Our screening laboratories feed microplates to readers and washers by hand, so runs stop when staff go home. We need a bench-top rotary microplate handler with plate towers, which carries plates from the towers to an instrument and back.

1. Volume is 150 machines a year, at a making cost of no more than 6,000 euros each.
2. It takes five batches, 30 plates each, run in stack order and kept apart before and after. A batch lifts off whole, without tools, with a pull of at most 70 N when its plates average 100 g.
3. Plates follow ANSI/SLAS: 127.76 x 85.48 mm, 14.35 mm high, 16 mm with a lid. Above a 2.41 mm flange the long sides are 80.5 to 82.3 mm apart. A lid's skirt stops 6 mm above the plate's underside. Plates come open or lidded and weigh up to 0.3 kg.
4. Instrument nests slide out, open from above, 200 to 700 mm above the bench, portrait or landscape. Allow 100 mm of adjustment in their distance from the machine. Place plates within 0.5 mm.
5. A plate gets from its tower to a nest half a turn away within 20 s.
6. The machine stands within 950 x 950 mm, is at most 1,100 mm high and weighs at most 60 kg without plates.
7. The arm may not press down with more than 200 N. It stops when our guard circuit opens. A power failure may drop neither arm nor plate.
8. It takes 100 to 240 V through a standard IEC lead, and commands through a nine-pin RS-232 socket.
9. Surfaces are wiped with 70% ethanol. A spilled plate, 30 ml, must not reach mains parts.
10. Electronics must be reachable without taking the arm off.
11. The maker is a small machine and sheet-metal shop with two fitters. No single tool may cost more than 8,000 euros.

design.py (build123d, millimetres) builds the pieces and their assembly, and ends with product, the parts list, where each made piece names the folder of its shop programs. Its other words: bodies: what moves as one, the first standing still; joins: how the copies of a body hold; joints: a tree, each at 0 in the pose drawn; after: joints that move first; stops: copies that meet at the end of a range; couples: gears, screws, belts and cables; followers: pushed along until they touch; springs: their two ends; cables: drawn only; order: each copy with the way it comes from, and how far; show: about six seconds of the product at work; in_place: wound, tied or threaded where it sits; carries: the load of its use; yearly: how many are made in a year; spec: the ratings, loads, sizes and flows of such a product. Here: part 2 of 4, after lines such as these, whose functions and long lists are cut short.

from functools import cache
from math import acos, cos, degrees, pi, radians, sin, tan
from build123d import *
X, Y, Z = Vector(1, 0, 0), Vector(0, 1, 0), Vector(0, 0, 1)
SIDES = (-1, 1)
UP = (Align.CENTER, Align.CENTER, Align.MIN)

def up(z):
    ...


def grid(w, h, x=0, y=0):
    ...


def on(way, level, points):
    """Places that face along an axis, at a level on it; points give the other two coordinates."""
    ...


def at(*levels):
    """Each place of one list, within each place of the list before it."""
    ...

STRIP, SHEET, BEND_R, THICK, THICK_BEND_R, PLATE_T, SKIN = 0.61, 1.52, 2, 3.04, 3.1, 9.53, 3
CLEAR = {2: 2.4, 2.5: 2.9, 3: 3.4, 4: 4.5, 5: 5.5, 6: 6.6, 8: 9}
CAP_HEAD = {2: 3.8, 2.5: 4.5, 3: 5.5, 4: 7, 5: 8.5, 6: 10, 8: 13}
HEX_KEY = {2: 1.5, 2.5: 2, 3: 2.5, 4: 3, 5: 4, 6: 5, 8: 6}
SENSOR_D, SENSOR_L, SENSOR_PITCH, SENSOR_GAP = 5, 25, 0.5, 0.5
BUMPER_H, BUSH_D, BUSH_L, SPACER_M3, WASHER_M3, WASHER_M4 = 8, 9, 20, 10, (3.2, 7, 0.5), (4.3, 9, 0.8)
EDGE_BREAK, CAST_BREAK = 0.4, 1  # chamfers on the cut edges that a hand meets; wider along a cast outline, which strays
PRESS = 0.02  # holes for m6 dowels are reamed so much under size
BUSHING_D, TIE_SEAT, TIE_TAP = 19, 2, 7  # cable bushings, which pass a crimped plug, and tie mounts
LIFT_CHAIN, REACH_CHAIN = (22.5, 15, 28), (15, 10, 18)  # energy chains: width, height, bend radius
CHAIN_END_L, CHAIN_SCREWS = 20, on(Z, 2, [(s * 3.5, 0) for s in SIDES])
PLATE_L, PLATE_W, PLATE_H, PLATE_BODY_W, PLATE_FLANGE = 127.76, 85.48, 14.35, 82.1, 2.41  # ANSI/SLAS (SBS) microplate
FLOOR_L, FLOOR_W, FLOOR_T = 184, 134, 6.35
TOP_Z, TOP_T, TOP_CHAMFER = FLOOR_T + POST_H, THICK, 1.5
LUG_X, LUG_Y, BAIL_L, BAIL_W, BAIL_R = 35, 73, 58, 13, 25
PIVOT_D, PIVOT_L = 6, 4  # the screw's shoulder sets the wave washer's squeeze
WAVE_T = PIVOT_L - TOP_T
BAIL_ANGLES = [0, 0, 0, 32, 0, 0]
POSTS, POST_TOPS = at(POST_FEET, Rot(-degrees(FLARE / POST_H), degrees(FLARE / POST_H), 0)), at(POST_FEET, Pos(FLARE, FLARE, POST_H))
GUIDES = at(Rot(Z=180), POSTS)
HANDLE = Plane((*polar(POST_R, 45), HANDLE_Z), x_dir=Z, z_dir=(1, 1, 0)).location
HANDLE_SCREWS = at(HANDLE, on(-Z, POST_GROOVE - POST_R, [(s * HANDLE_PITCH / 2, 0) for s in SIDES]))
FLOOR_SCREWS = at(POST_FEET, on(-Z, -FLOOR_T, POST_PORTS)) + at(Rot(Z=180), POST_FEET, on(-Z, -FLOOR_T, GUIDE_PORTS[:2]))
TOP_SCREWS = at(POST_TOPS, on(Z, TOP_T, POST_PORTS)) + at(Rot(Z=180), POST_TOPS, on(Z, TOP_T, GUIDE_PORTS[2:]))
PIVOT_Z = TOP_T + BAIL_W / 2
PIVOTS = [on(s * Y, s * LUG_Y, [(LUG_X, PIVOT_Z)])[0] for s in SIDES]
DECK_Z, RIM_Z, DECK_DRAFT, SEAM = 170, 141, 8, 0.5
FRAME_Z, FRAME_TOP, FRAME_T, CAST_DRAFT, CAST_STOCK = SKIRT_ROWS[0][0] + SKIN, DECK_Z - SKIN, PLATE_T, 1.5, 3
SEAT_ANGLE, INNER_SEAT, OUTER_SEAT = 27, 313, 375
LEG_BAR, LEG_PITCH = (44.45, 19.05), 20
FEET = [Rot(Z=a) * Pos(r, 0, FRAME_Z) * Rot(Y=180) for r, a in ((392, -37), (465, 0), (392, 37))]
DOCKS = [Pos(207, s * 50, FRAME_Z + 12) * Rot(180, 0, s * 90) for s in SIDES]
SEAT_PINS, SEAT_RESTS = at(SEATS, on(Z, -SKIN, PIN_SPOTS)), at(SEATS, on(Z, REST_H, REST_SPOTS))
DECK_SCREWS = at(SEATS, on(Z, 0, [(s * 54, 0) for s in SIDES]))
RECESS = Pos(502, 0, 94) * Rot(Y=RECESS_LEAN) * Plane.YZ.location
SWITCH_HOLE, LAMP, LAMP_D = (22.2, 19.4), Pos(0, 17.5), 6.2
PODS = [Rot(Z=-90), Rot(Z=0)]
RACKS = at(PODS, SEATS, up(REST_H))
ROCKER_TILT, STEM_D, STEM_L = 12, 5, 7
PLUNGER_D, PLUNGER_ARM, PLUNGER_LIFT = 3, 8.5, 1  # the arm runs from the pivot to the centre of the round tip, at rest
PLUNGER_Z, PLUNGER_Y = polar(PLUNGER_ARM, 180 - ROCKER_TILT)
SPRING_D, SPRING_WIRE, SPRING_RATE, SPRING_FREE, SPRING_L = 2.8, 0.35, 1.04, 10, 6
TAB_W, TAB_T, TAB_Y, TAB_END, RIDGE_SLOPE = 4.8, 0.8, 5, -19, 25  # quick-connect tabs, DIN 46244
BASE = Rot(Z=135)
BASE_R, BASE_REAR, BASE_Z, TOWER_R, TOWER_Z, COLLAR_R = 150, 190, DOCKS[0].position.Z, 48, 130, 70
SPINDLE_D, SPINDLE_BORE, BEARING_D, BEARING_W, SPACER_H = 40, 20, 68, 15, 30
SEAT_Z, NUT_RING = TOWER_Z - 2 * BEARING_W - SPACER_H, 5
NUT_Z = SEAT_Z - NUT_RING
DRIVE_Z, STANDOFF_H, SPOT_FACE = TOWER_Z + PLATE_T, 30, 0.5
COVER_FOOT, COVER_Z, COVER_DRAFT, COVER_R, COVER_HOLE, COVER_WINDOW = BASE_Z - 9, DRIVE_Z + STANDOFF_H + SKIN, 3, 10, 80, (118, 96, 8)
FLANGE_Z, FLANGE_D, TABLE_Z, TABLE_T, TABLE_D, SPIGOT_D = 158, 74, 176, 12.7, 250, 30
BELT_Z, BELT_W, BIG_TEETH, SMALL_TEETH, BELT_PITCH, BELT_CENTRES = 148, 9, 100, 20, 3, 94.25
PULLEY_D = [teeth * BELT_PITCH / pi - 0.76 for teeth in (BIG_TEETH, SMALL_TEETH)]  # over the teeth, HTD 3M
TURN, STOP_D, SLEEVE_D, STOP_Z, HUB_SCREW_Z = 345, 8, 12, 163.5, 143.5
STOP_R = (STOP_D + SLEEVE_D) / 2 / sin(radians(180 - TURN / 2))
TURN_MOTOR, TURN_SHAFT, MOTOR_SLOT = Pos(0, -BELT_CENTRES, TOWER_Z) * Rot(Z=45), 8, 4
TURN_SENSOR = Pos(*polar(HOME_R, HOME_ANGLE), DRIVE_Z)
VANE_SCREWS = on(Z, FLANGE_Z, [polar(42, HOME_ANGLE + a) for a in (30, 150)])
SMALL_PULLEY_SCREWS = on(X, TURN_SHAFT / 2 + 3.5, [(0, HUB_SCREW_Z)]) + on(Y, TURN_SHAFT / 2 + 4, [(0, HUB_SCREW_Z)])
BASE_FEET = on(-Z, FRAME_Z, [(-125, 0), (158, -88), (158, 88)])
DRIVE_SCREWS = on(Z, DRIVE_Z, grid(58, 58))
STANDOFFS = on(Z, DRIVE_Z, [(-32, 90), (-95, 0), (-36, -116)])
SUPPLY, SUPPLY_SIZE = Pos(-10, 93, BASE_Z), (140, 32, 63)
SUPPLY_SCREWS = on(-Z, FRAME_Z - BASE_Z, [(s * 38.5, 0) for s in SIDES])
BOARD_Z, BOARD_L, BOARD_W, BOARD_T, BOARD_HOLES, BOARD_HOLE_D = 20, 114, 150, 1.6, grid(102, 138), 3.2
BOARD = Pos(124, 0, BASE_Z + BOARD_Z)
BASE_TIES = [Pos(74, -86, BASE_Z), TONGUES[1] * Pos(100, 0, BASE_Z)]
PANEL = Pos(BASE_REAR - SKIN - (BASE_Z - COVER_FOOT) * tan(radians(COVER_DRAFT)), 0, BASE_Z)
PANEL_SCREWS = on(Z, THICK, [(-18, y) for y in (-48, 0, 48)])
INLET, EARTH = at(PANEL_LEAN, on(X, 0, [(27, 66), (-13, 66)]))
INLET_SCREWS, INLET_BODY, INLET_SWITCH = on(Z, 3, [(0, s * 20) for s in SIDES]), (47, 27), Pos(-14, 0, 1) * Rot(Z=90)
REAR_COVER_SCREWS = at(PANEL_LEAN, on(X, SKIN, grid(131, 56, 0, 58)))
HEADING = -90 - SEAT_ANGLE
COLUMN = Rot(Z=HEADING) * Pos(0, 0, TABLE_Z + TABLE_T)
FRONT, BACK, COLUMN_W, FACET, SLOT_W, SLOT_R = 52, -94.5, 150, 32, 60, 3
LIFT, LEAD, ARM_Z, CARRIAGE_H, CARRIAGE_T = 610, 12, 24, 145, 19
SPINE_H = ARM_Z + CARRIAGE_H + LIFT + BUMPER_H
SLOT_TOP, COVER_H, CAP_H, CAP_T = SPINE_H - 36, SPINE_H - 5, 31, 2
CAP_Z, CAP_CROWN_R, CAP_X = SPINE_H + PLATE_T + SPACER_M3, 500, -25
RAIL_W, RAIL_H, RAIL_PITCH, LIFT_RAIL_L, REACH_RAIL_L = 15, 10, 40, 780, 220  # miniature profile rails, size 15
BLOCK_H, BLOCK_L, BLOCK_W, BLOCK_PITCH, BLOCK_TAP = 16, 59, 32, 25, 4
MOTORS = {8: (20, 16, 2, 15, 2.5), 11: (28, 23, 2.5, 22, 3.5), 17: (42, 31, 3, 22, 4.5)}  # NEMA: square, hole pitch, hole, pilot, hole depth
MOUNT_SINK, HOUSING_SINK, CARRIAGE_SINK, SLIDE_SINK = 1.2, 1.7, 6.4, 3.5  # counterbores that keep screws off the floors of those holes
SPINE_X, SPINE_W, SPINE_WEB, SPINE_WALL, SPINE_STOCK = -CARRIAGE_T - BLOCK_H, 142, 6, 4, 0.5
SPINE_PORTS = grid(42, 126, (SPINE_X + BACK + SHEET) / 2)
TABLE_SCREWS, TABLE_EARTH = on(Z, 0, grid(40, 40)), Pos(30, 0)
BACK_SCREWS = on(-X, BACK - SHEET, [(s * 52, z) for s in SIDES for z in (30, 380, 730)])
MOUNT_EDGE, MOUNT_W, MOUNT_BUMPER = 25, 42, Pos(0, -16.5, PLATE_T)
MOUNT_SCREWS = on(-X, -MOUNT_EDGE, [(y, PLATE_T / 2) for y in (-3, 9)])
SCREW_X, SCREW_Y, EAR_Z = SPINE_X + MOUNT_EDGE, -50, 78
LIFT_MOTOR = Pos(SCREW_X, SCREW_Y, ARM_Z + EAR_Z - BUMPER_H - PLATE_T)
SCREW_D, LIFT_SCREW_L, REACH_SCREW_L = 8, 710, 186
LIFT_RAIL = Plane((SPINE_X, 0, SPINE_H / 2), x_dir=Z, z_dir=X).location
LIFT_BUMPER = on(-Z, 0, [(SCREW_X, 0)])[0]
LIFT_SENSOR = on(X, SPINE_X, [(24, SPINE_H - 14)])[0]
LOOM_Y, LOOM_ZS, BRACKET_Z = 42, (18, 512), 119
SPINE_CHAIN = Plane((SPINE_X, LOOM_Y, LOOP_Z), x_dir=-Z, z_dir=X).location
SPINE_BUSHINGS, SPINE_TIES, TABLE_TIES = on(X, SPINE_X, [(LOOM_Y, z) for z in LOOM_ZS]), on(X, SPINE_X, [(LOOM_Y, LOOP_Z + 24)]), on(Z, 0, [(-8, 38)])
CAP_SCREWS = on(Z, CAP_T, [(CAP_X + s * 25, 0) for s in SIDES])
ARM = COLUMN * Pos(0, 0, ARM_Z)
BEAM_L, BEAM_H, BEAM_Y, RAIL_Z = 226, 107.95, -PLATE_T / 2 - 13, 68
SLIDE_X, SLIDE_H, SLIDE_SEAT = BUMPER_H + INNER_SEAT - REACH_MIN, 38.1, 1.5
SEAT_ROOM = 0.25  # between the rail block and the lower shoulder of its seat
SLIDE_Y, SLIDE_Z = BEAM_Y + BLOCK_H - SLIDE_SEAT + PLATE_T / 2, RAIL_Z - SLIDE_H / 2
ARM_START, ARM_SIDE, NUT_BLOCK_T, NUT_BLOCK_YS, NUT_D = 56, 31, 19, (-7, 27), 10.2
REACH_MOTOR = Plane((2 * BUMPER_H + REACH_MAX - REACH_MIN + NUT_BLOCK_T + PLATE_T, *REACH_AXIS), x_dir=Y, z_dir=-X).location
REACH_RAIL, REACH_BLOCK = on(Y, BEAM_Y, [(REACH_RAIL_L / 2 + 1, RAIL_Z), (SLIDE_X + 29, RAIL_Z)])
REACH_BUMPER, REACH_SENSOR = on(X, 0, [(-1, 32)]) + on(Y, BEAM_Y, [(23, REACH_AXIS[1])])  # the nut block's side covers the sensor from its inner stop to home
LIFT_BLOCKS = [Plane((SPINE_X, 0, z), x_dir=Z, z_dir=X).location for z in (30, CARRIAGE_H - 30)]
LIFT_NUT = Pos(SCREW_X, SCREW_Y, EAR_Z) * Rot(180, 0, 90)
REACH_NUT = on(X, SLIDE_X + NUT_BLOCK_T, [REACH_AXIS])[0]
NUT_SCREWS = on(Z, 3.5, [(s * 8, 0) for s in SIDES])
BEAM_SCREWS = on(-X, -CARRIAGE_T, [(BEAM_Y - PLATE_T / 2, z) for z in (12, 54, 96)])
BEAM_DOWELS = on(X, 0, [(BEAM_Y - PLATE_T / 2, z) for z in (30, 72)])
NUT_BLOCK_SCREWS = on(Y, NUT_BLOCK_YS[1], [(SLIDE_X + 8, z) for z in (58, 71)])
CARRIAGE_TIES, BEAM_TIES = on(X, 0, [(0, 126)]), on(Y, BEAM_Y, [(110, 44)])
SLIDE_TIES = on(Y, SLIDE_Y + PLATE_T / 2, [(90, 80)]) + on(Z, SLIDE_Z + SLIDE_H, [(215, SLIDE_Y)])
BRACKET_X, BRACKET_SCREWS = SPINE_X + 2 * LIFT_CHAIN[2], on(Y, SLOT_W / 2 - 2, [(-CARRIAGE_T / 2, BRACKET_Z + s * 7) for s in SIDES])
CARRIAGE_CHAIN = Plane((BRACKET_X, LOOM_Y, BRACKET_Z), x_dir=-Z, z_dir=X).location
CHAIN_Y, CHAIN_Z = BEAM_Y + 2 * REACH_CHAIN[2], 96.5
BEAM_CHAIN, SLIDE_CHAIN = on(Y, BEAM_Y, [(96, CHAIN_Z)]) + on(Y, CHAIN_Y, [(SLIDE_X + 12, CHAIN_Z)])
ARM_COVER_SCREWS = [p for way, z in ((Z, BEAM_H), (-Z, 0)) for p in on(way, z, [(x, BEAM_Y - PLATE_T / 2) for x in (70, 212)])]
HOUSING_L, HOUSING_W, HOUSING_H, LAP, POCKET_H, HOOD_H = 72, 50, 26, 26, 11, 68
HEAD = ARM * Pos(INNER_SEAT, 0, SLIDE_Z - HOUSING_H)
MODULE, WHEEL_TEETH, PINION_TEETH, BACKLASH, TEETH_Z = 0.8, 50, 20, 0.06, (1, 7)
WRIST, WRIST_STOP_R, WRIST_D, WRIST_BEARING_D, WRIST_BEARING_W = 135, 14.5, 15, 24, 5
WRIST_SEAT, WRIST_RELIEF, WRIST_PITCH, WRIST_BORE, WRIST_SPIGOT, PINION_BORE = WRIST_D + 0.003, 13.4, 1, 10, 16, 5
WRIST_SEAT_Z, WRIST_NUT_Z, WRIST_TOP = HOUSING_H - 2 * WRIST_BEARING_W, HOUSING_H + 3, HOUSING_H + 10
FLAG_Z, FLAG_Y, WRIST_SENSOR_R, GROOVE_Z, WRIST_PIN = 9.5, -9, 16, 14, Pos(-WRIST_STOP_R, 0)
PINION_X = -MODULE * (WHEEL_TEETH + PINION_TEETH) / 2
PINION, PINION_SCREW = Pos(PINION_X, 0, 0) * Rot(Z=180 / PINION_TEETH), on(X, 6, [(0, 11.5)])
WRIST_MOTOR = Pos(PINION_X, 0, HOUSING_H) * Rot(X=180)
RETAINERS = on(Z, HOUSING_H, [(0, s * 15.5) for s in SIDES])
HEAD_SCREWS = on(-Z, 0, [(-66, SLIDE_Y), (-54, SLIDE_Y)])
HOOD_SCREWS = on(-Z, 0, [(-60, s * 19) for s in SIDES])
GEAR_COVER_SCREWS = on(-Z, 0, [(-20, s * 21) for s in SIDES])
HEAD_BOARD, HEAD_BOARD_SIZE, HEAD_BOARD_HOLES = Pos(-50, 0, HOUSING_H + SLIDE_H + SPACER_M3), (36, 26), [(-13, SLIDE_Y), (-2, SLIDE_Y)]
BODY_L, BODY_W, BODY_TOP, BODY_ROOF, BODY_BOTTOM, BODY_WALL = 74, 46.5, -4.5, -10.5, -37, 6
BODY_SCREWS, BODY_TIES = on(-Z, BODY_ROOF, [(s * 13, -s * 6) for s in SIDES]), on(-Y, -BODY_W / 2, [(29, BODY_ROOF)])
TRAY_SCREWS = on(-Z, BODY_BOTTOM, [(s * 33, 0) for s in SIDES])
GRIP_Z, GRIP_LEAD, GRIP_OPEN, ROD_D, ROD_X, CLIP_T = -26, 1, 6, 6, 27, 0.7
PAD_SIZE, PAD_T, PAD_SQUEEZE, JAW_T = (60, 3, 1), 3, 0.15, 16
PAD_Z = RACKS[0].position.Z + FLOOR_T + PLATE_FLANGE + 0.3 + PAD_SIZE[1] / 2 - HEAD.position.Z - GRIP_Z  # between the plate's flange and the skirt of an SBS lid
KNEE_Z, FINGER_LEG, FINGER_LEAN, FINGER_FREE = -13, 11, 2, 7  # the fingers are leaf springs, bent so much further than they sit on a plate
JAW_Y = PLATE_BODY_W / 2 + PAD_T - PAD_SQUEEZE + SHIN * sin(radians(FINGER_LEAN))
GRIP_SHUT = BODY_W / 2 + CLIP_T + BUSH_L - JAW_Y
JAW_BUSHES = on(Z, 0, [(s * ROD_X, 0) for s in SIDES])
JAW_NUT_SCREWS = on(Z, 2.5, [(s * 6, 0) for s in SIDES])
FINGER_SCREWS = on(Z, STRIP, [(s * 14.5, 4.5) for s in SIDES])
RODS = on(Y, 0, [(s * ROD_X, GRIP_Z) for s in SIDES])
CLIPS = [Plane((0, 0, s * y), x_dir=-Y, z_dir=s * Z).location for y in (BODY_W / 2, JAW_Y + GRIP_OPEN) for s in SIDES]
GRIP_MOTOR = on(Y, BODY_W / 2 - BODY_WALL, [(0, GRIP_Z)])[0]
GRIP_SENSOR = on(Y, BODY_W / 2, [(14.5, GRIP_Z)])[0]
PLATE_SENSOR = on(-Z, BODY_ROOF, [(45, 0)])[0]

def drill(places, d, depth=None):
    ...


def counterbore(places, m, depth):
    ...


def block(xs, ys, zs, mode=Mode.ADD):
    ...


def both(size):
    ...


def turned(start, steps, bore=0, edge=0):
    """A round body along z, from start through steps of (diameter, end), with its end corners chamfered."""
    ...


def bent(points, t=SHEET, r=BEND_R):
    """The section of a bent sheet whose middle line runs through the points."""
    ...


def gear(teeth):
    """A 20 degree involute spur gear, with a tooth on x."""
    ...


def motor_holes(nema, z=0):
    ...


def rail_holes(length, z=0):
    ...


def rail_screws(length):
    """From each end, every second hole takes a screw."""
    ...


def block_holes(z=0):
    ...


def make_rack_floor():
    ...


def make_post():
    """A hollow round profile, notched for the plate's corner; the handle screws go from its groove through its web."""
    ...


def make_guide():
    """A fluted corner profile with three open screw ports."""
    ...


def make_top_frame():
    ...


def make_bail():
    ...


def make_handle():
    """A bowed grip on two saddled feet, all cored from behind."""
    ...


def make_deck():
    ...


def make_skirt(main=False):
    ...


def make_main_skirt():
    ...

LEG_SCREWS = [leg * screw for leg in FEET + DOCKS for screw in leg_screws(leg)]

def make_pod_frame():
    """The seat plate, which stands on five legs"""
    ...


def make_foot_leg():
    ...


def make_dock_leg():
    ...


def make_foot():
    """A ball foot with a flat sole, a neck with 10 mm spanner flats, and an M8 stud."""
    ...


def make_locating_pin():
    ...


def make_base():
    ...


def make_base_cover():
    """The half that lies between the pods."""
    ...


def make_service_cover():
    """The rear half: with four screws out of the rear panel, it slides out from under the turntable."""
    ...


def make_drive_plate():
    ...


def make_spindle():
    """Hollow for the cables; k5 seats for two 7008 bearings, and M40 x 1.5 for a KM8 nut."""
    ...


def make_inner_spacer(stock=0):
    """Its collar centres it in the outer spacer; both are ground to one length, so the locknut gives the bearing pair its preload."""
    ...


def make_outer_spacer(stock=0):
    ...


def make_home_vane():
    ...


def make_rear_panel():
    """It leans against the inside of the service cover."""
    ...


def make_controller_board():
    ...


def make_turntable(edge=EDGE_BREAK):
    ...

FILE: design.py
def spine_section():
    """A lipped channel with a screw port in each corner; the rail's face is milled."""
    rear = BACK + SHEET
    with BuildSketch() as section:
        with Locations((rear, 0)):
            RectangleRounded(SPINE_X + SPINE_STOCK - rear, SPINE_W, 1, align=(Align.MIN, Align.CENTER))
            Rectangle(4 * SPINE_WALL, 90, mode=Mode.SUBTRACT)
        with Locations((rear + SPINE_WALL, 0)):
            Rectangle(SPINE_X - SPINE_WEB - SPINE_WALL - rear, SPINE_W - 2 * SPINE_WALL, align=(Align.MIN, Align.CENTER), mode=Mode.SUBTRACT)
        with Locations(*SPINE_PORTS):
            RectangleRounded(11, 11, 3)
            Circle(2.1, mode=Mode.SUBTRACT)
    return section.face()


def make_spine():
    with BuildPart() as spine:
        extrude(spine_section(), SPINE_H, dir=Z)
        split(bisect_by=Plane.YZ.offset(SPINE_X), keep=Keep.BOTTOM)
        drill(on(-Z, 0, SPINE_PORTS) + on(Z, SPINE_H, SPINE_PORTS), 5, 18)
        drill(at(LIFT_RAIL, rail_screws(LIFT_RAIL_L)), 3)
        drill(BACK_SCREWS, 3, 10)
        drill(LIFT_SENSOR, SENSOR_D)
        drill(SPINE_BUSHINGS, BUSHING_D, SPINE_WEB)
        drill(SPINE_TIES + at(SPINE_CHAIN, CHAIN_SCREWS), 3, 2 * SPINE_WEB)
        drill(at(LIFT_MOTOR, MOUNT_SCREWS), CLEAR[4], SPINE_WEB)
        drill(at(Pos(0, 0, ARM_Z), BEAM_SCREWS), 12)  # a key reaches the arm's screws from behind
    return spine.part


def column_corners(inset=0):
    x, y, facet = FRONT - inset, COLUMN_W / 2 - inset, FACET - inset * (1 - tan(radians(22.5)))
    return [(a, s * b) for s in SIDES for a, b in ((BACK + inset, y), (x - facet, y), (x, y - facet))[::-s]]


def make_column_cover(edge=EDGE_BREAK):
    with BuildPart() as cover:
        with BuildSketch(Plane.XY.offset(1)):
            add(bent([(BACK + SHEET / 2, -44), *column_corners(SHEET / 2), (BACK + SHEET / 2, 44)]))
        extrude(amount=COVER_H - 1)
        with BuildSketch(Plane.YZ):
            RectangleRounded(SLOT_W, 2 * SLOT_TOP, SLOT_R)
        extrude(amount=2 * FRONT, mode=Mode.SUBTRACT)
        if edge:
            chamfer(cover.edges(Select.NEW).filter_by(Axis.X, reverse=True), edge)
        drill(BACK_SCREWS, 4, 10)
    return cover.part


def make_back_cover(edge=EDGE_BREAK):
    with BuildPart() as cover:
        block((BACK - SHEET, BACK), both(SPINE_W), (1, CAP_Z + CAP_T - CAP_H - 1))
        fillet(cover.edges().filter_by(Axis.X), 2)
        if edge:
            chamfer(cover.faces().sort_by(Axis.X)[0].edges(), edge)
        drill(BACK_SCREWS, CLEAR[3])
    return cover.part


def make_top_plate():
    with BuildPart() as plate:
        with BuildSketch() as plan:
            Polygon(*column_corners(3), align=None)
            fillet(plan.vertices(), 6)
        extrude(amount=PLATE_T)
        counterbore(on(Z, PLATE_T, SPINE_PORTS), 5, 5.5)
        drill(Pos(SCREW_X, SCREW_Y), BUSH_D)
        drill([LIFT_BUMPER] + CAP_SCREWS, 3)
    return plate.part


def cap_body(wall=0):
    with BuildPart() as body:
        with BuildSketch(Plane.XY.offset(CAP_T - CAP_H - 6)) as plan:
            Polygon(*column_corners(wall - CAP_T - 1.6), align=None)
            fillet(plan.vertices(), 6 - wall)
        extrude(amount=CAP_H + 6 - wall, taper=3)
        with Locations((CAP_X, 0, CAP_T + 1.5 - CAP_CROWN_R)):
            Sphere(CAP_CROWN_R - wall, rotation=(90, 0, -90), mode=Mode.INTERSECT)
        fillet(body.faces().filter_by(GeomType.SPHERE)[0].outer_wire().edges(), 4.5 - wall)
    return body.part


def make_cap():
    with BuildPart() as cap:
        add(cap_body())
        split(bisect_by=Plane.XY.offset(CAP_T - CAP_H))
        add(cap_body(CAP_T), mode=Mode.SUBTRACT)
        drill(CAP_SCREWS, CLEAR[3])
    return cap.part


def make_motor_mount():
    """For a NEMA 17 motor: one carries the lift's, one the reach's."""
    with BuildPart() as mount:
        block((-MOUNT_EDGE, MOUNT_W / 2), both(MOUNT_W), (0, PLATE_T))
        drill(Pos(), MOTORS[17][3] + 0.2)
        counterbore(motor_holes(17, PLATE_T), 3, MOUNT_SINK)
        drill(MOUNT_BUMPER, 3)
        drill(MOUNT_SCREWS, 4, 11)
    return mount.part


def make_carriage():
    with BuildPart() as carriage:
        block((-CARRIAGE_T, 0), both(SLOT_W - 4), (0, CARRIAGE_H))
        block((-CARRIAGE_T, 0), (SCREW_Y - MOUNT_W / 2, 0), (EAR_Z, EAR_Z + 20))
        fillet(carriage.edges().filter_by(Axis.X).filter_by(lambda e: e.center().Y > SCREW_Y and 0 < e.center().Z < CARRIAGE_H), 4.2)
        counterbore(at(LIFT_BLOCKS, block_holes(CARRIAGE_T)), 3, CARRIAGE_SINK)
        counterbore(BEAM_SCREWS, 4, 4.5)
        drill(REACH_BUMPER, 3, 10)
        drill(CARRIAGE_TIES, 3, TIE_TAP)
        drill(BEAM_DOWELS, 4 - PRESS)
        drill(BRACKET_SCREWS, 3, 9)
        drill(LIFT_NUT, NUT_D + 0.3)
        drill(at(LIFT_NUT, NUT_SCREWS), 3, 13.5)
    return carriage.part


def make_chain_bracket():
    """Carries the moving end of the lift's energy chain"""
    side, front = BRACKET_SCREWS[0].position.Y + THICK / 2, BRACKET_X - THICK / 2
    with BuildPart() as bracket:
        with BuildSketch(Plane.XY.offset(BRACKET_Z)):
            add(bent([(3 - CARRIAGE_T, side), (front, side), (front, LOOM_Y + 11)], THICK, THICK_BEND_R))
        extrude(amount=13, both=True)
        drill(BRACKET_SCREWS, CLEAR[3])
        drill(at(CARRIAGE_CHAIN, CHAIN_SCREWS), 3)
    return bracket.part


# Arm
def make_arm_beam():
    with BuildPart() as beam:
        block((0, BEAM_L), (BEAM_Y - PLATE_T, BEAM_Y), (0, BEAM_H))
        drill(BEAM_SCREWS, 4, CARRIAGE_T + 14)
        drill(at(BEAM_DOWELS, Rot(X=180)), 4 + PRESS, 8)
        drill(at(REACH_RAIL, rail_screws(REACH_RAIL_L)) + at(BEAM_CHAIN, CHAIN_SCREWS) + BEAM_TIES, 3)
        drill(at(REACH_MOTOR, MOUNT_SCREWS), CLEAR[4])
        drill(ARM_COVER_SCREWS, 3, 10)
        drill(REACH_SENSOR, SENSOR_D)
    return beam.part


def make_arm_cover():
    side, edge, front = ARM_SIDE + SHEET / 2, BEAM_Y - PLATE_T, BEAM_L + 2
    with BuildPart() as cover:
        with BuildSketch(Plane.YZ.offset(ARM_START)):
            add(bent([(edge, -SHEET / 2), (side, -SHEET / 2), (side, BEAM_H + SHEET / 2), (edge, BEAM_H + SHEET / 2)]))
        extrude(amount=BEAM_L - 3 - ARM_START)
        with BuildSketch(Plane.XY.offset(4)):
            add(bent([(ARM_START, side), (front, side), (front, edge)]))
        extrude(amount=BEAM_H - 8)
        block((BEAM_L, front + 2), (edge, 16), (SLIDE_Z - 3, SLIDE_Z + SLIDE_H + 10), Mode.SUBTRACT)
        drill(ARM_COVER_SCREWS, 3.8)
    return cover.part


def block_seat():
    with BuildSketch(Plane(up(-SEAT_ROOM / 2) * REACH_BLOCK).offset(BLOCK_H)) as seat:
        RectangleRounded(BLOCK_L + 12, BLOCK_W + SEAT_ROOM, 5)
    return seat.sketch.face()


def make_reach_slide():
    """The seat's upper shoulder lies on the rail block's reference side and squares the slide; four screws clamp it."""
    with BuildPart() as slide:
        block((SLIDE_X, INNER_SEAT - HOUSING_L + LAP), (SLIDE_Y - PLATE_T / 2, SLIDE_Y + PLATE_T / 2), (SLIDE_Z, SLIDE_Z + SLIDE_H))
        extrude(block_seat(), SLIDE_SEAT, dir=-Y, mode=Mode.SUBTRACT)
        counterbore(at(REACH_BLOCK, block_holes(PLATE_T - SLIDE_SEAT)), 3, SLIDE_SINK)
        drill(NUT_BLOCK_SCREWS, 4)
        drill(SLIDE_TIES, 3, TIE_TAP)
        drill(at(Pos(INNER_SEAT, 0, SLIDE_Z), HEAD_SCREWS), 4, 12)
        drill(at(ARM.inverse() * HEAD, HEAD_BOARD, on(Z, -SPACER_M3, HEAD_BOARD_HOLES)), 3, 9)
    return slide.part


def make_nut_block():
    """Its upstand carries the moving end of the reach's energy chain."""
    with BuildPart() as holder:
        with BuildSketch(Plane.YZ.offset(SLIDE_X)) as section:
            (near, far), face, top = NUT_BLOCK_YS, SLIDE_Y + PLATE_T / 2, CHAIN_Z + REACH_CHAIN[0] / 2
            nooks = [(CHAIN_Y, 78), (face, 39)]
            Polygon((near, 9), (far, 9), (far, 78), nooks[0], (CHAIN_Y, top), (face, top), nooks[1], (near, 39), align=None)
            fillet([section.vertices().sort_by_distance((*nook, 0))[0] for nook in nooks], 5)
        extrude(amount=NUT_BLOCK_T)
        drill(REACH_NUT, NUT_D + 0.3)
        drill(at(REACH_NUT, NUT_SCREWS), 3, 13.5)
        counterbore(NUT_BLOCK_SCREWS, 4, 8)
        drill(at(SLIDE_CHAIN, CHAIN_SCREWS), 3, 10)
    return holder.part


# Wrist and gripper
def housing_plan(inset=0):
    with BuildSketch() as plan:
        Circle(HOUSING_W / 2 - inset)
        Rectangle(HOUSING_L - inset, HOUSING_W - 2 * inset, align=(Align.MAX, Align.CENTER))
        fillet(plan.vertices().group_by(Axis.X)[0], 5 - inset)
    return plan.face()


def stop_groove():
    end = WRIST - degrees(0.5 / WRIST_STOP_R)
    with BuildSketch() as groove:
        SlotArc(Edge.make_circle(WRIST_STOP_R, start_angle=180 - end, end_angle=180 + end), 4)
    return groove.face()


def make_wrist_housing():
    """The gears run in its pocket; a pin in the wheel meets the ends of the groove above them, and the sensor stands out between those ends."""
    with BuildPart() as housing:
        extrude(housing_plan(), HOUSING_H, dir=Z)
        with BuildSketch():
            Circle(22)
            with Locations((PINION_X, 0)):
                RectangleRounded(34, 34, 5)
        extrude(amount=POCKET_H, mode=Mode.SUBTRACT)
        extrude(stop_groove(), GROOVE_Z, dir=Z, mode=Mode.SUBTRACT)
        drill(Pos(), WRIST_BEARING_D - 2.5)
        drill(Pos(0, 0, HOUSING_H), WRIST_BEARING_D, 2 * WRIST_BEARING_W)
        drill(WRIST_MOTOR, 19)
        drill(Pos(PINION_X, 0, HOUSING_H), MOTORS[11][3] + 0.1, 3)
        counterbore(at(WRIST_MOTOR, motor_holes(11, HOUSING_H - POCKET_H)), 2.5, HOUSING_SINK)
        drill(RETAINERS, 4, 8.5)
        drill(Pos(WRIST_SENSOR_R, 0), SENSOR_D)
        drill(GEAR_COVER_SCREWS, 3, 8)
        counterbore(HEAD_SCREWS, 4, 9)
        counterbore(HOOD_SCREWS, 3, 16)
    return housing.part


def make_gear_cover():
    """Closes the gear pocket over the open wells."""
    with BuildPart() as cover:
        extrude(housing_plan(), SHEET, dir=-Z)
        split(bisect_by=Plane.YZ.offset(PINION_X - 21))
        drill(Pos(), 37)
        drill(GEAR_COVER_SCREWS, CLEAR[3])
    return cover.part


def make_head_board():
    """The head's motors and sensors unplug here."""
    with BuildPart() as board:
        Box(*HEAD_BOARD_SIZE, BOARD_T, align=UP)
        drill(on(Z, 0, HEAD_BOARD_HOLES), BOARD_HOLE_D)
    return board.part


def make_wrist_hood():
    with BuildPart() as hood:
        extrude(housing_plan(), HOOD_H, dir=Z)
        chamfer(hood.edges().group_by(Axis.Z)[-1], 1)
        with BuildSketch():
            add(housing_plan(2))
            with Locations(*[p.position for p in HOOD_SCREWS]):
                Circle(5, mode=Mode.SUBTRACT)
            with Locations((-HOUSING_L, SLIDE_Y)):
                Rectangle(8, PLATE_T + 1)
        extrude(amount=HOOD_H - 2, mode=Mode.SUBTRACT)
        drill(HOOD_SCREWS, 2.4, 12)
    return hood.part


def make_wrist_wheel():
    """Wheel and hollow shaft in one: j5 seats for two 6802 bearings, and M15 x 1. The land above the teeth covers the sensor on one side of home."""
    with BuildPart() as wheel:
        steps = [(WRIST_SPIGOT - 0.02, BODY_TOP), (36, TEETH_Z[0]), (37.6, FLAG_Z), (17.5, WRIST_SEAT_Z), (WRIST_SEAT, WRIST_NUT_Z - 2), (WRIST_RELIEF, WRIST_NUT_Z), (WRIST_D, WRIST_TOP)]
        add(turned(BODY_ROOF + 1, steps, edge=0.6))
        block(both(40), (-20, FLAG_Y), (TEETH_Z[1], FLAG_Z), Mode.SUBTRACT)
        add(gear(WHEEL_TEETH))
        drill(Pos(), WRIST_BORE)
        drill(BODY_SCREWS, 4, 16)
        drill(WRIST_PIN, 3 - PRESS)
    return wheel.part


def make_wrist_pinion():
    with BuildPart() as pinion:
        add(gear(PINION_TEETH))
        add(turned(TEETH_Z[1], [(12, 16)]))
        drill(Pos(), PINION_BORE)
        drill(PINION_SCREW, 3, 5)
    return pinion.part


def motor_pocket():
    with BuildSketch(Plane.XY.offset(BODY_ROOF)) as pocket, Locations((0, -BODY_WALL)):
        RectangleRounded(42, BODY_W, 3.5)
    return pocket.sketch.face()


def make_gripper_body():
    with BuildPart() as body:
        block(both(BODY_L), both(BODY_W), (BODY_BOTTOM, BODY_TOP))
        block((0, 52), both(BODY_W), (BODY_ROOF, BODY_TOP))
        extrude(motor_pocket(), BODY_ROOF - BODY_BOTTOM, dir=-Z, mode=Mode.SUBTRACT)
        drill(RODS, ROD_D)
        drill(BODY_SCREWS, CLEAR[4])
        drill(Pos(), WRIST_SPIGOT)
        drill(WRIST_PIN, 3 + PRESS)
        drill(BODY_TIES + TRAY_SCREWS, 3, 8)
        drill(GRIP_MOTOR, MOTORS[8][3] + 0.5)
        drill(at(GRIP_MOTOR, motor_holes(8)), CLEAR[2])
        drill([GRIP_SENSOR, PLATE_SENSOR], SENSOR_D)
    return body.part


def make_drip_tray():
    """Lies under the grip screw and the rods; the fingers pass through its slots."""
    with BuildPart() as tray:
        with BuildSketch(Plane.XY.offset(BODY_BOTTOM)) as plan:
            Rectangle(BODY_L, 110)
            with Locations(*grid(2 * FINGER_SCREWS[1].position.X, 110)):
                Rectangle(FINGER_LEG + 2, 26, mode=Mode.SUBTRACT)
            fillet(plan.vertices(), 1)
        extrude(amount=-SHEET)
        drill(TRAY_SCREWS, CLEAR[3])
    return tray.part


def make_jaw():
    with BuildPart() as jaw:
        block(both(70), both(19), (-JAW_T, 0))
        drill(JAW_BUSHES, BUSH_D)
        drill(Pos(), 7.1)
        drill(JAW_NUT_SCREWS, 2, 10.5)
        drill(FINGER_SCREWS, 3, 11)
    return jaw.part


def make_finger():
    with BuildPart() as finger:
        with BuildSketch() as plan:
            with Locations((0, PAD_Z - PAD_SIZE[1] / 2)):
                Rectangle(64, 8, align=(Align.CENTER, Align.MIN))
            with Locations(*[(p.position.X, PAD_Z) for p in FINGER_SCREWS]):
                Rectangle(FINGER_LEG, 9.5 - PAD_Z, align=(Align.CENTER, Align.MIN))
            fillet(plan.vertices(), 2)
        extrude(amount=PAD_T, both=True)
        with BuildSketch(Plane.YZ):
            add(bent([(12, STRIP / 2), (KNEE_Z, STRIP / 2), (KNEE_Z - 20, STRIP / 2 - 20 * tan(radians(FINGER_LEAN)))], STRIP, 3))
        extrude(amount=40, both=True, mode=Mode.INTERSECT)
        drill(FINGER_SCREWS, CLEAR[3])
    return finger.part


def make_pad():
    with BuildPart() as pad:
        with BuildSketch():
            RectangleRounded(*PAD_SIZE)
        extrude(amount=PAD_T)
    return pad.part


# Bought parts: lead screws, pulleys and belt are drawn without thread or teeth, bearings and blocks without balls
@cache
def make_screw(standard, d, length):
    with BuildPart() as screw:
        add(turned(-length, [(d, 0)]))
        chamfer(screw.edges().sort_by(Axis.Z)[0], 0.12 * d)
        if standard == "ISO4762":
            Cylinder(CAP_HEAD[d] / 2, d, align=UP)
        elif standard == "ISO10642":
            Cone(d / 2, 1.12 * d, 0.62 * d, align=(Align.CENTER, Align.CENTER, Align.MAX))
        elif standard != "ISO4026":
            Cylinder(0.95 * d, (0.55 if standard == "ISO7380" else 0.8) * d, align=UP)
            fillet(screw.edges().sort_by(Axis.Z)[-1], 0.45 * d)
        with BuildSketch(screw.faces().sort_by(Axis.Z)[-1]):
            if standard in ("ISO7045", "TAPPING"):
                Rectangle(0.9 * d, 0.2 * d)
                Rectangle(0.2 * d, 0.9 * d)
            else:
                RegularPolygon({"ISO4762": HEX_KEY.get(d), "ISO4026": d / 2}.get(standard, d / 2 + 0.5) / 2, 6, major_radius=False)
        extrude(amount=-0.4 * d, mode=Mode.SUBTRACT)
    return screw.part


def make_nut(d, flats, height):
    with BuildPart() as nut:
        with BuildSketch():
            RegularPolygon(flats / 2, 6, major_radius=False)
            Circle(d / 2, mode=Mode.SUBTRACT)
        extrude(amount=height)
    return nut.part


def make_standoff(d, flats, height):
    with BuildPart() as standoff:
        add(make_nut(d, flats, height))
        add(turned(-2 * d, [(d, height - 2.5 * d)]))
    return standoff.part


def make_ring(bore, outside, width):
    return turned(0, [(outside, width)], bore)


def make_dowel(d, length):
    return turned(0, [(d, length)], edge=d / 10)


def make_liner(outside, length):
    return turned(-length, [(outside + 0.1, 0), (outside + 5, 1)], outside - 2)


def make_shoulder_screw():
    with BuildPart() as screw:
        add(turned(-10, [(4, 0), (PIVOT_D, PIVOT_L), (10, PIVOT_L + 2.5)], edge=0.5))
        with BuildSketch(screw.faces().sort_by(Axis.Z)[-1]):
            RegularPolygon(1.5, 6, major_radius=False)
        extrude(amount=-2, mode=Mode.SUBTRACT)
    return screw.part


def make_chain_end(width, height, _):
    with BuildPart() as end:
        Box(CHAIN_END_L, width, height, align=UP)
        block(both(CHAIN_END_L), both(width - 5), (CHAIN_SCREWS[0].position.Z, height), Mode.SUBTRACT)
        drill(CHAIN_SCREWS, CLEAR[3])
    return end.part


def make_seam_strip():
    """An H section that takes the edges of both base covers."""
    top = COVER_Z - SKIN / 2
    line = [(COVER_HOLE / 2 + 3.5, top), *[(BASE_R - SKIN / 2 - (z - COVER_FOOT) * tan(radians(COVER_DRAFT)), z) for z in (top, BASE_Z + 0.5)]]
    with BuildPart() as strip:
        with BuildSketch(Plane.YZ):
            add(bent(line, SKIN + 1.6, COVER_R - SKIN - 0.8))
        extrude(amount=4, both=True)
        for s in SIDES:
            with BuildSketch(Plane.YZ.offset(s * SEAM)):
                add(bent(line, SKIN, COVER_R - SKIN))
            extrude(amount=4, dir=s * X, mode=Mode.SUBTRACT)
    return strip.part


def make_hole_trim():
    """A beaded edge trim: the upstand round the spindle."""
    with BuildPart() as trim:
        add(turned(COVER_Z - SKIN - 0.8, [(COVER_HOLE + 6, COVER_Z + 2.3)], COVER_HOLE - 3))
        add(turned(COVER_Z - SKIN, [(2 * COVER_HOLE, COVER_Z)], COVER_HOLE), mode=Mode.SUBTRACT)
        split(bisect_by=Plane.YZ)
    return trim.part


def make_clip():
    with BuildPart() as clip:
        add(make_ring(5, 11, CLIP_T))
        block((0, 6), both(4.1), (0, CLIP_T), Mode.SUBTRACT)
    return clip.part


def make_guide_rod():
    grooves = sorted(y for p in CLIPS for y in (p.position.Z, (p * Pos(0, 0, CLIP_T)).position.Z))
    return turned(grooves[0] - 2, [((ROD_D - 0.01, 5)[k % 2], z + (0.025 if k % 2 else -0.025)) for k, z in enumerate(grooves + [grooves[-1] + 2])], edge=0.3)


def make_locknut(bore, face, outside, width, slot):
    with BuildPart() as nut:
        add(turned(-width, [(outside, -width / 6), (face, 0)], bore))
        with PolarLocations(outside / 2, 4):
            Box(0.85 * slot, slot, 2 * width, mode=Mode.SUBTRACT)
    return nut.part


def make_cable_bushing():
    return turned(-8, [(BUSHING_D - 0.2, -7.3), (BUSHING_D + 0.8, -6.3), (BUSHING_D - 0.2, 0), (BUSHING_D + 3, 1.5)], BUSHING_D - 3)


def make_tie_mount():
    with BuildPart() as mount:
        Box(15, 9.5, 5, align=UP)
        block(both(7), both(10), (TIE_SEAT, 5), Mode.SUBTRACT)
        drill(Pos(), CLEAR[3])
    return mount.part


def make_motor(nema, length, shaft, through=False):
    side, _, hole, pilot, depth = MOTORS[nema]
    with BuildPart() as motor:
        block(both(side), both(side), (-length, 0))
        chamfer(motor.edges().filter_by(Axis.Z), side / 14)
        Cylinder(pilot / 2, 1.6, align=UP)
        drill(motor_holes(nema), hole, depth)
        drill(Pos(), shaft + 0.05, None if through else 20)
    return motor.part


def make_motor_shaft(d, length):
    with BuildPart() as shaft:
        add(turned(-20, [(d - 0.02, length)]))
        block((d / 2 - 0.5, d), both(d), (6, length), Mode.SUBTRACT)
    return shaft.part


def make_lead_nut(bore, body, length, flange, screws, thread):
    with BuildPart() as nut:
        add(turned(-length, [(body, 0), (flange, screws[0].position.Z)], bore))
        drill(screws, CLEAR[thread])
    return nut.part


def make_rail(length):
    with BuildPart() as rail:
        Box(length, RAIL_W, RAIL_H, align=UP)
        with Locations(*[(0, s * RAIL_W / 2, RAIL_H - 2.5) for s in SIDES]):
            Box(length, 2, 2, mode=Mode.SUBTRACT)
        counterbore(rail_holes(length, RAIL_H), 3, 4.5)
    return rail.part


def make_rail_block():
    with BuildPart() as runner:
        block(both(BLOCK_L), both(BLOCK_W), (3, BLOCK_H))
        block(both(BLOCK_L), both(RAIL_W + 0.04), (0, RAIL_H + 0.02), Mode.SUBTRACT)
        with Locations(*[(0, s * RAIL_W / 2, RAIL_H - 2.5) for s in SIDES]):
            Box(BLOCK_L, 1.96, 1.96)
        drill(block_holes(), 3, BLOCK_TAP)
    return runner.part


def make_large_pulley():
    with BuildPart() as pulley:
        add(turned(TOWER_Z, [(48, DRIVE_Z - 2), (58, BELT_Z - 1), (PULLEY_D[0], FLANGE_Z)], SPINDLE_D + 0.05))
        drill(on(X, 29, [(0, HUB_SCREW_Z)]), 4, 12)
        drill(VANE_SCREWS, 3, 8)
    return pulley.part


def make_small_pulley():
    with BuildPart() as pulley:
        top = BELT_Z + BELT_W
        add(turned(DRIVE_Z + 1, [(16, BELT_Z - 1.5), (23, BELT_Z - 0.5), (PULLEY_D[1], top + 0.5), (23, top + 1.5)], TURN_SHAFT))
        drill(at(SMALL_PULLEY_SCREWS, up(1)), 4, 6)
    return pulley.part


def make_belt():
    big, small = (d / 2 for d in PULLEY_D)
    wrap = degrees(acos((big - small) / BELT_CENTRES))
    with BuildPart() as belt:
        with BuildSketch(Plane.XY.offset(BELT_Z)):
            for t, mode in ((1.5, Mode.ADD), (0, Mode.SUBTRACT)):
                with BuildLine():
                    a = CenterArc((0, 0), big + t, wrap - 90, 360 - 2 * wrap)
                    b = CenterArc((0, -BELT_CENTRES), small + t, -90 - wrap, 2 * wrap)
                    Line(a @ 1, b @ 0)
                    Line(b @ 1, a @ 0)
                make_face(mode=mode)
        extrude(amount=BELT_W)
    return belt.part


def make_power_supply():
    with BuildPart() as supply:
        Box(*SUPPLY_SIZE, align=UP)
        drill(SUPPLY_SCREWS, 3, BASE_Z - FRAME_Z + 5)
    return supply.part


def make_mains_inlet():
    with BuildPart() as inlet:
        Box(58, 48, 3, align=UP)
        block(*map(both, INLET_BODY), (-20, 0))
        block((5, 21), both(24), (-15, 3), Mode.SUBTRACT)
        with Locations((11, -7, -14), (11, 7, -14), (15, 0, -13)):
            Box(4, 2, 26)
        with Locations(INLET_SWITCH):
            Box(19.4, 16.6, 14, mode=Mode.SUBTRACT)
            Cylinder(1.05, 21, rotation=(0, 90, 0), mode=Mode.SUBTRACT)
        drill(INLET_SCREWS, CLEAR[3])
    return inlet.part


def make_inlet_boot():
    with BuildPart() as boot:
        block(*[both(size + 3) for size in INLET_BODY], (-42, -THICK))
        block(*[both(size - 0.2) for size in INLET_BODY], (-40, 0), Mode.SUBTRACT)
        drill(Pos(11, 0), 10)
    return boot.part


def make_switch_blade():
    slope = radians(RIDGE_SLOPE)
    ridge = PLUNGER_Z + PLUNGER_Y * tan(slope) - (PLUNGER_D + TAB_T) / 2 / cos(slope)
    with BuildPart() as blade:
        with BuildSketch(Plane.YZ):
            add(bent([(-TAB_Y, TAB_END), *[(y, ridge - abs(y) * tan(slope)) for y in (-TAB_Y, 0, 2)]], TAB_T, TAB_T))
        extrude(amount=TAB_W / 2, both=True)
    return blade.part


def make_switch_contact():
    with BuildPart() as contact:
        with Locations((0, TAB_Y)):
            block(both(TAB_W), both(TAB_T), (TAB_END, -7))
        with Locations(*on(Y, PLUNGER_Y + PLUNGER_D / 2, [(0, PLUNGER_Z)])):
            Cylinder(1, 2, align=UP)
    return contact.part


def make_switch_body():
    with BuildPart() as switch:
        Box(26, 23, 2, align=UP)
        block(both(22), both(19.2), (-13, 0))
        block(both(23.2), both(6), (-SKIN - 2, -SKIN - 0.3))
        block(both(19.4), both(16.6), (-7, 2), Mode.SUBTRACT)
        block(both(6), (-PLUNGER_Y - PLUNGER_D / 2, TAB_Y - TAB_T / 2), (-11.5, 0), Mode.SUBTRACT)  # switched off, the plunger rests on this well's wall
        add([make_switch_blade(), make_switch_contact()], mode=Mode.SUBTRACT)
        drill(Rot(Y=90), 2.1, 10.5)
    return switch.part


def make_mains_rocker():
    with BuildPart() as rocker:
        with BuildSketch(Plane.YZ):
            Polygon((-7, -2.5), (7, -2.5), (6.5, 5.5), (0, 4.5), (-6.5, 5.5), align=None)
        extrude(amount=9.6, both=True)
        Cylinder(1, 20.8, rotation=(0, 90, 0))
    return rocker.part


def make_switch_rocker():
    with BuildPart() as rocker:
        add(make_mains_rocker())
        add(turned(-STEM_L, [(STEM_D, 0)]))
        add(turned(-STEM_L, [(PLUNGER_D + 0.1, SPRING_L / 2)]), mode=Mode.SUBTRACT)
    return rocker.part


def make_switch_plunger():
    with BuildPart() as plunger:
        Cylinder(PLUNGER_D / 2, PLUNGER_ARM - SPRING_L / 2, align=UP)
        Sphere(PLUNGER_D / 2)
    return plunger.part

def make_power_lamp():
    with BuildPart() as lamp:
        add(turned(-14, [(6, -SKIN - 1.5), (7, -SKIN - 0.3), (6, 0)]))
        Cone(4, 2.5, 3, align=UP)
        with Locations((0, 0, 3)):
            Sphere(1.8)
    return lamp.part


def make_microplate():
    with BuildPart() as plate:
        for length, width, height in ((PLATE_L, PLATE_W, PLATE_FLANGE), (124.3, PLATE_BODY_W, PLATE_H)):
            with BuildSketch():
                RectangleRounded(length, width, 3)
            extrude(amount=height)
        block(both(122), both(80), (0, 2), Mode.SUBTRACT)
        with Locations((0, 0, PLATE_H)), GridLocations(9, 9, 12, 8):
            Hole(3.4, 11)
    return plate.part


def put(piece, *levels):
    return [place * piece for place in at(*levels)]


ALL_FEET = at(PODS, FEET) + at(BASE, BASE_FEET)
BAILS = [rack * Pos(LUG_X, 0, TOP_Z + PIVOT_Z) * Rot(Y=-angle) for rack, angle in zip(RACKS, BAIL_ANGLES)]
SPINDLE, SWITCH = Rot(Z=HEADING), PODS[1] * RECESS
ROCKER = SWITCH * Rot(X=-ROCKER_TILT)
SMALL_PULLEY = BASE * Pos(0, -BELT_CENTRES) * Rot(Z=-135)
MOUNTS = [COLUMN * LIFT_MOTOR, ARM * REACH_MOTOR]
LEAD_NUTS = [ARM * LIFT_NUT, ARM * REACH_NUT]
TIES = at(BASE, BASE_TIES) + at(COLUMN, TABLE_TIES + SPINE_TIES) + at(ARM, CARRIAGE_TIES + BEAM_TIES + SLIDE_TIES) + at(HEAD, BODY_TIES)
CHAIN_ENDS = [COLUMN * SPINE_CHAIN, *at(ARM, [CARRIAGE_CHAIN, BEAM_CHAIN, SLIDE_CHAIN])]
MAINS, STUD = at(BASE, PANEL, [INLET, EARTH])
SENSORS = [  # the locknut's place, and how far the sensor's tip stands beyond it
    (BASE * TURN_SENSOR, FLANGE_Z - SENSOR_GAP - DRIVE_Z),
    (COLUMN * LIFT_SENSOR, BLOCK_H - SENSOR_GAP),
    (ARM * REACH_SENSOR, NUT_BLOCK_YS[0] - SENSOR_GAP - BEAM_Y),
    (HEAD * on(-Z, HOUSING_H + 2.5, [(WRIST_SENSOR_R, 0)])[0], HOUSING_H + 2.5 - SENSOR_GAP - FLAG_Z),
    (HEAD * GRIP_SENSOR, JAW_Y - JAW_T + GRIP_SHUT - SENSOR_GAP - BODY_W / 2),
    (HEAD * PLATE_SENSOR, SENSOR_L + BODY_ROOF - BODY_TOP),
]

if __name__ == "__main__":
    sensors = [place * up(tip) for place, tip in SENSORS]
    assembly = Compound(children=[
        BASE * make_base(),  # Base-1
        BASE * make_base_cover(),  # Base cover-1
        BASE * make_service_cover(),  # Service cover-1
        *put(make_screw("ISO7380", 3, 8), BASE, PANEL, REAR_COVER_SCREWS, up(-SPOT_FACE)),  # Service cover screw
        *put(make_seam_strip(), BASE, [Rot(Z=180), Pos()]),  # Seam strip
        *put(make_hole_trim(), BASE, [Rot(Z=180), Pos()]),  # Hole trim
        BASE * make_drive_plate(),  # Drive plate-1
        *put(make_screw("ISO4762", 5, 20), BASE, DRIVE_SCREWS),  # Drive plate screw
        *put(make_standoff(4, 7, STANDOFF_H), BASE, STANDOFFS),  # Cover standoff
        *put(make_screw("ISO7380", 4, 10), BASE, STANDOFFS, up(STANDOFF_H + SKIN - SPOT_FACE)),  # Base cover screw
        *put(make_ring(50.5, BEARING_D, BEARING_W), [up(SEAT_Z), up(TOWER_Z - BEARING_W)]),  # Main bearing outer
        *put(make_ring(SPINDLE_D, 50, BEARING_W), [up(SEAT_Z), up(TOWER_Z - BEARING_W)]),  # Main bearing inner
        up(SEAT_Z + BEARING_W) * make_outer_spacer(),  # Outer spacer-1
        up(SEAT_Z + BEARING_W) * make_inner_spacer(),  # Inner spacer-1
        SPINDLE * make_spindle(),  # Spindle-1
        up(NUT_Z) * make_ring(SPINDLE_D + 0.1, 50, NUT_RING),  # Spindle nut ring-1
        up(NUT_Z) * make_locknut(SPINDLE_D, 49, 58, 9, 6),  # Spindle nut-1
        *put(make_liner(SPINDLE_BORE, 12), [up(TABLE_Z + 5), up(NUT_Z - 12) * Rot(X=180)]),  # Spindle liner
        BASE * Pos(STOP_R, 0, TOWER_Z - 2) * make_dowel(STOP_D, 40),  # Stop pin-1
        BASE * Pos(STOP_R, 0, DRIVE_Z) * make_ring(STOP_D - 0.1, SLEEVE_D, 28),  # Stop sleeve-1
        *put(make_dowel(STOP_D, 60), SPINDLE, on(X, FLANGE_D / 2 - 16, [(0, STOP_Z)])),  # Striker pin
        SPINDLE * make_home_vane(),  # Home vane-1
        *put(make_screw("ISO7380", 3, 6), SPINDLE, VANE_SCREWS, up(SHEET)),  # Vane screw
        SPINDLE * make_large_pulley(),  # Large pulley-1
        *put(make_screw("ISO4026", 4, 10), SPINDLE, on(X, 29, [(0, HUB_SCREW_Z)])),  # Large pulley screw
        SMALL_PULLEY * make_small_pulley(),  # Small pulley-1
        *put(make_screw("ISO4026", 4, 4), SMALL_PULLEY, SMALL_PULLEY_SCREWS),  # Small pulley screw
        BASE * make_belt(),  # Belt-1
        BASE * TURN_MOTOR * make_motor(17, 78, TURN_SHAFT),  # Turn motor-1
        SMALL_PULLEY * up(TOWER_Z) * make_motor_shaft(TURN_SHAFT, 28),  # Turn motor shaft-1
        *put(make_ring(*WASHER_M3), BASE, TURN_MOTOR, motor_holes(17, PLATE_T)),  # Turn motor washer
        *put(make_screw("ISO4762", 3, 14), BASE, TURN_MOTOR, motor_holes(17, PLATE_T + WASHER_M3[2])),  # Turn motor screw
        BASE * SUPPLY * make_power_supply(),  # Power supply-1
        *put(make_screw("ISO4762", 3, 16), BASE, SUPPLY, SUPPLY_SCREWS),  # Supply screw
        BASE * PANEL * make_rear_panel(),  # Rear panel-1
        *put(make_screw("ISO7380", 4, 12), BASE, PANEL, PANEL_SCREWS),  # Panel screw
        MAINS * make_mains_inlet(),  # Mains inlet-1
        MAINS * INLET_SWITCH * Rot(X=-ROCKER_TILT) * make_mains_rocker(),  # Mains rocker-1
        MAINS * make_inlet_boot(),  # Inlet boot-1
        *put(make_screw("ISO7380", 3, 10), MAINS, INLET_SCREWS),  # Inlet screw
        *put(make_nut(3, 5.5, 2.4), MAINS, INLET_SCREWS, up(-5.4 - THICK)),  # Inlet nut
        STUD * make_screw("ISO7380", 4, 16),  # Earth stud-1
        *put(make_nut(4, 7, 3.2), STUD, [up(-THICK - 3.2 * k) for k in (1, 2)]),  # Earth nut
        *put(make_standoff(3, 5.5, BOARD_Z), BASE, BOARD, on(Z, -BOARD_Z, BOARD_HOLES)),  # Board standoff
        BASE * BOARD * make_controller_board(),  # Controller board-1
        *put(make_screw("ISO7380", 3, 6), BASE, BOARD, on(Z, BOARD_T, BOARD_HOLES)),  # Board screw
        *put(make_pod_frame(), PODS),  # Pod frame
        *put(make_foot_leg(), PODS, FEET),  # Foot leg
        *put(make_dock_leg(), PODS, DOCKS),  # Dock leg
        *put(make_screw("ISO10642", 6, 20), PODS, LEG_SCREWS),  # Leg screw
        *put(make_dowel(6, 20), PODS, DOCKS, Pos(LEG_PITCH, 0, -9)),  # Pod dowel
        *put(make_screw("ISO4762", 8, 30), PODS, DOCKS, up(BASE_Z - FRAME_Z)),  # Pod screw
        PODS[0] * make_skirt(),  # Skirt-1
        PODS[1] * make_main_skirt(),  # Main skirt-1
        *put(make_screw("ISO7380", 5, 12), PODS, FEET, Pos(LEG_PITCH, 0, SKIN)),  # Skirt screw
        *put(make_deck(), PODS),  # Deck
        *put(make_screw("ISO10642", 3, 10), PODS, DECK_SCREWS),  # Deck screw
        *put(make_locating_pin(), PODS, SEAT_PINS),  # Locating pin
        *put(make_screw("ISO4026", 8, 12), PODS, SEAT_RESTS),  # Levelling screw
        *put(make_foot(), ALL_FEET, up(FRAME_Z) * Rot(X=180)),  # Foot
        *put(make_nut(8, 13, 6.8), ALL_FEET),  # Foot nut
        SWITCH * make_switch_body(),  # Switch body-1
        SWITCH * make_switch_blade(),  # Switch blade-1
        SWITCH * make_switch_contact(),  # Switch contact-1
        ROCKER * make_switch_rocker(),  # Switch rocker-1
        ROCKER * up(-SPRING_L / 2) * make_ring(SPRING_D - 2 * SPRING_WIRE, SPRING_D, SPRING_L),  # Switch spring-1
        ROCKER * up(-PLUNGER_ARM) * make_switch_plunger(),  # Switch plunger-1
        SWITCH * LAMP * make_power_lamp(),  # Power lamp-1
        *put(make_rack_floor(), RACKS),  # Rack floor
        *put(make_post(), RACKS, POSTS),  # Post
        *put(make_guide(), RACKS, GUIDES),  # Guide
        *put(make_screw("ISO10642", 4, 16), RACKS, FLOOR_SCREWS),  # Floor screw
        *put(make_top_frame(), RACKS, up(TOP_Z)),  # Top frame
        *put(make_screw("ISO7380", 4, 12), RACKS, TOP_SCREWS),  # Top frame screw
        *put(make_handle(), RACKS, POSTS, HANDLE),  # Handle
        *put(make_screw("TAPPING", 4.2, 32), RACKS, POSTS, HANDLE_SCREWS),  # Handle screw
        *put(make_bail(), BAILS),  # Bail
        *put(make_ring(PIVOT_D + 0.3, 10, WAVE_T), RACKS, up(TOP_Z), PIVOTS),  # Wave washer
        *put(make_shoulder_screw(), RACKS, up(TOP_Z), PIVOTS),  # Bail screw
        *put(make_nut(4, 7, 5), RACKS, up(TOP_Z), PIVOTS, up(-TOP_T) * Rot(X=180)),  # Bail nut
        RACKS[0] * up(FLOOR_T) * make_microplate(),  # Microplate-1
        COLUMN * make_turntable(),  # Turntable-1
        *put(make_screw("ISO4762", 6, 16), COLUMN, TABLE_SCREWS, up(-6.5)),  # Turntable screw
        COLUMN * TABLE_EARTH * make_screw("ISO7380", 4, 10),  # Earth screw-1
        COLUMN * make_spine(),  # Spine-1
        *put(make_screw("ISO10642", 5, 25), COLUMN, on(-Z, -TABLE_T, SPINE_PORTS)),  # Spine screw
        COLUMN * LIFT_RAIL * make_rail(LIFT_RAIL_L),  # Lift rail-1
        *put(make_screw("ISO4762", 3, 12), COLUMN, LIFT_RAIL, rail_screws(LIFT_RAIL_L)),  # Lift rail screw
        *put(make_rail_block(), ARM, LIFT_BLOCKS),  # Lift block
        *put(make_motor_mount(), MOUNTS),  # Motor mount
        *put(make_screw("ISO4762", 4, 14), MOUNTS[0], MOUNT_SCREWS, up(SPINE_WEB)),  # Lift mount screw
        *put(make_screw("ISO4762", 4, 16), MOUNTS[1], MOUNT_SCREWS, up(PLATE_T)),  # Reach mount screw
        *put(make_screw("ISO4762", 3, 12), MOUNTS, motor_holes(17, PLATE_T - MOUNT_SINK)),  # Motor screw
        MOUNTS[0] * make_motor(17, 80, SCREW_D),  # Lift motor-1
        MOUNTS[0] * turned(-20, [(SCREW_D, LIFT_SCREW_L - 22), (ROD_D - 0.02, LIFT_SCREW_L)]),  # Lift lead screw-1
        MOUNTS[1] * make_motor(17, 28, SCREW_D),  # Reach motor-1
        MOUNTS[1] * turned(-20, [(SCREW_D, REACH_SCREW_L)]),  # Reach lead screw-1
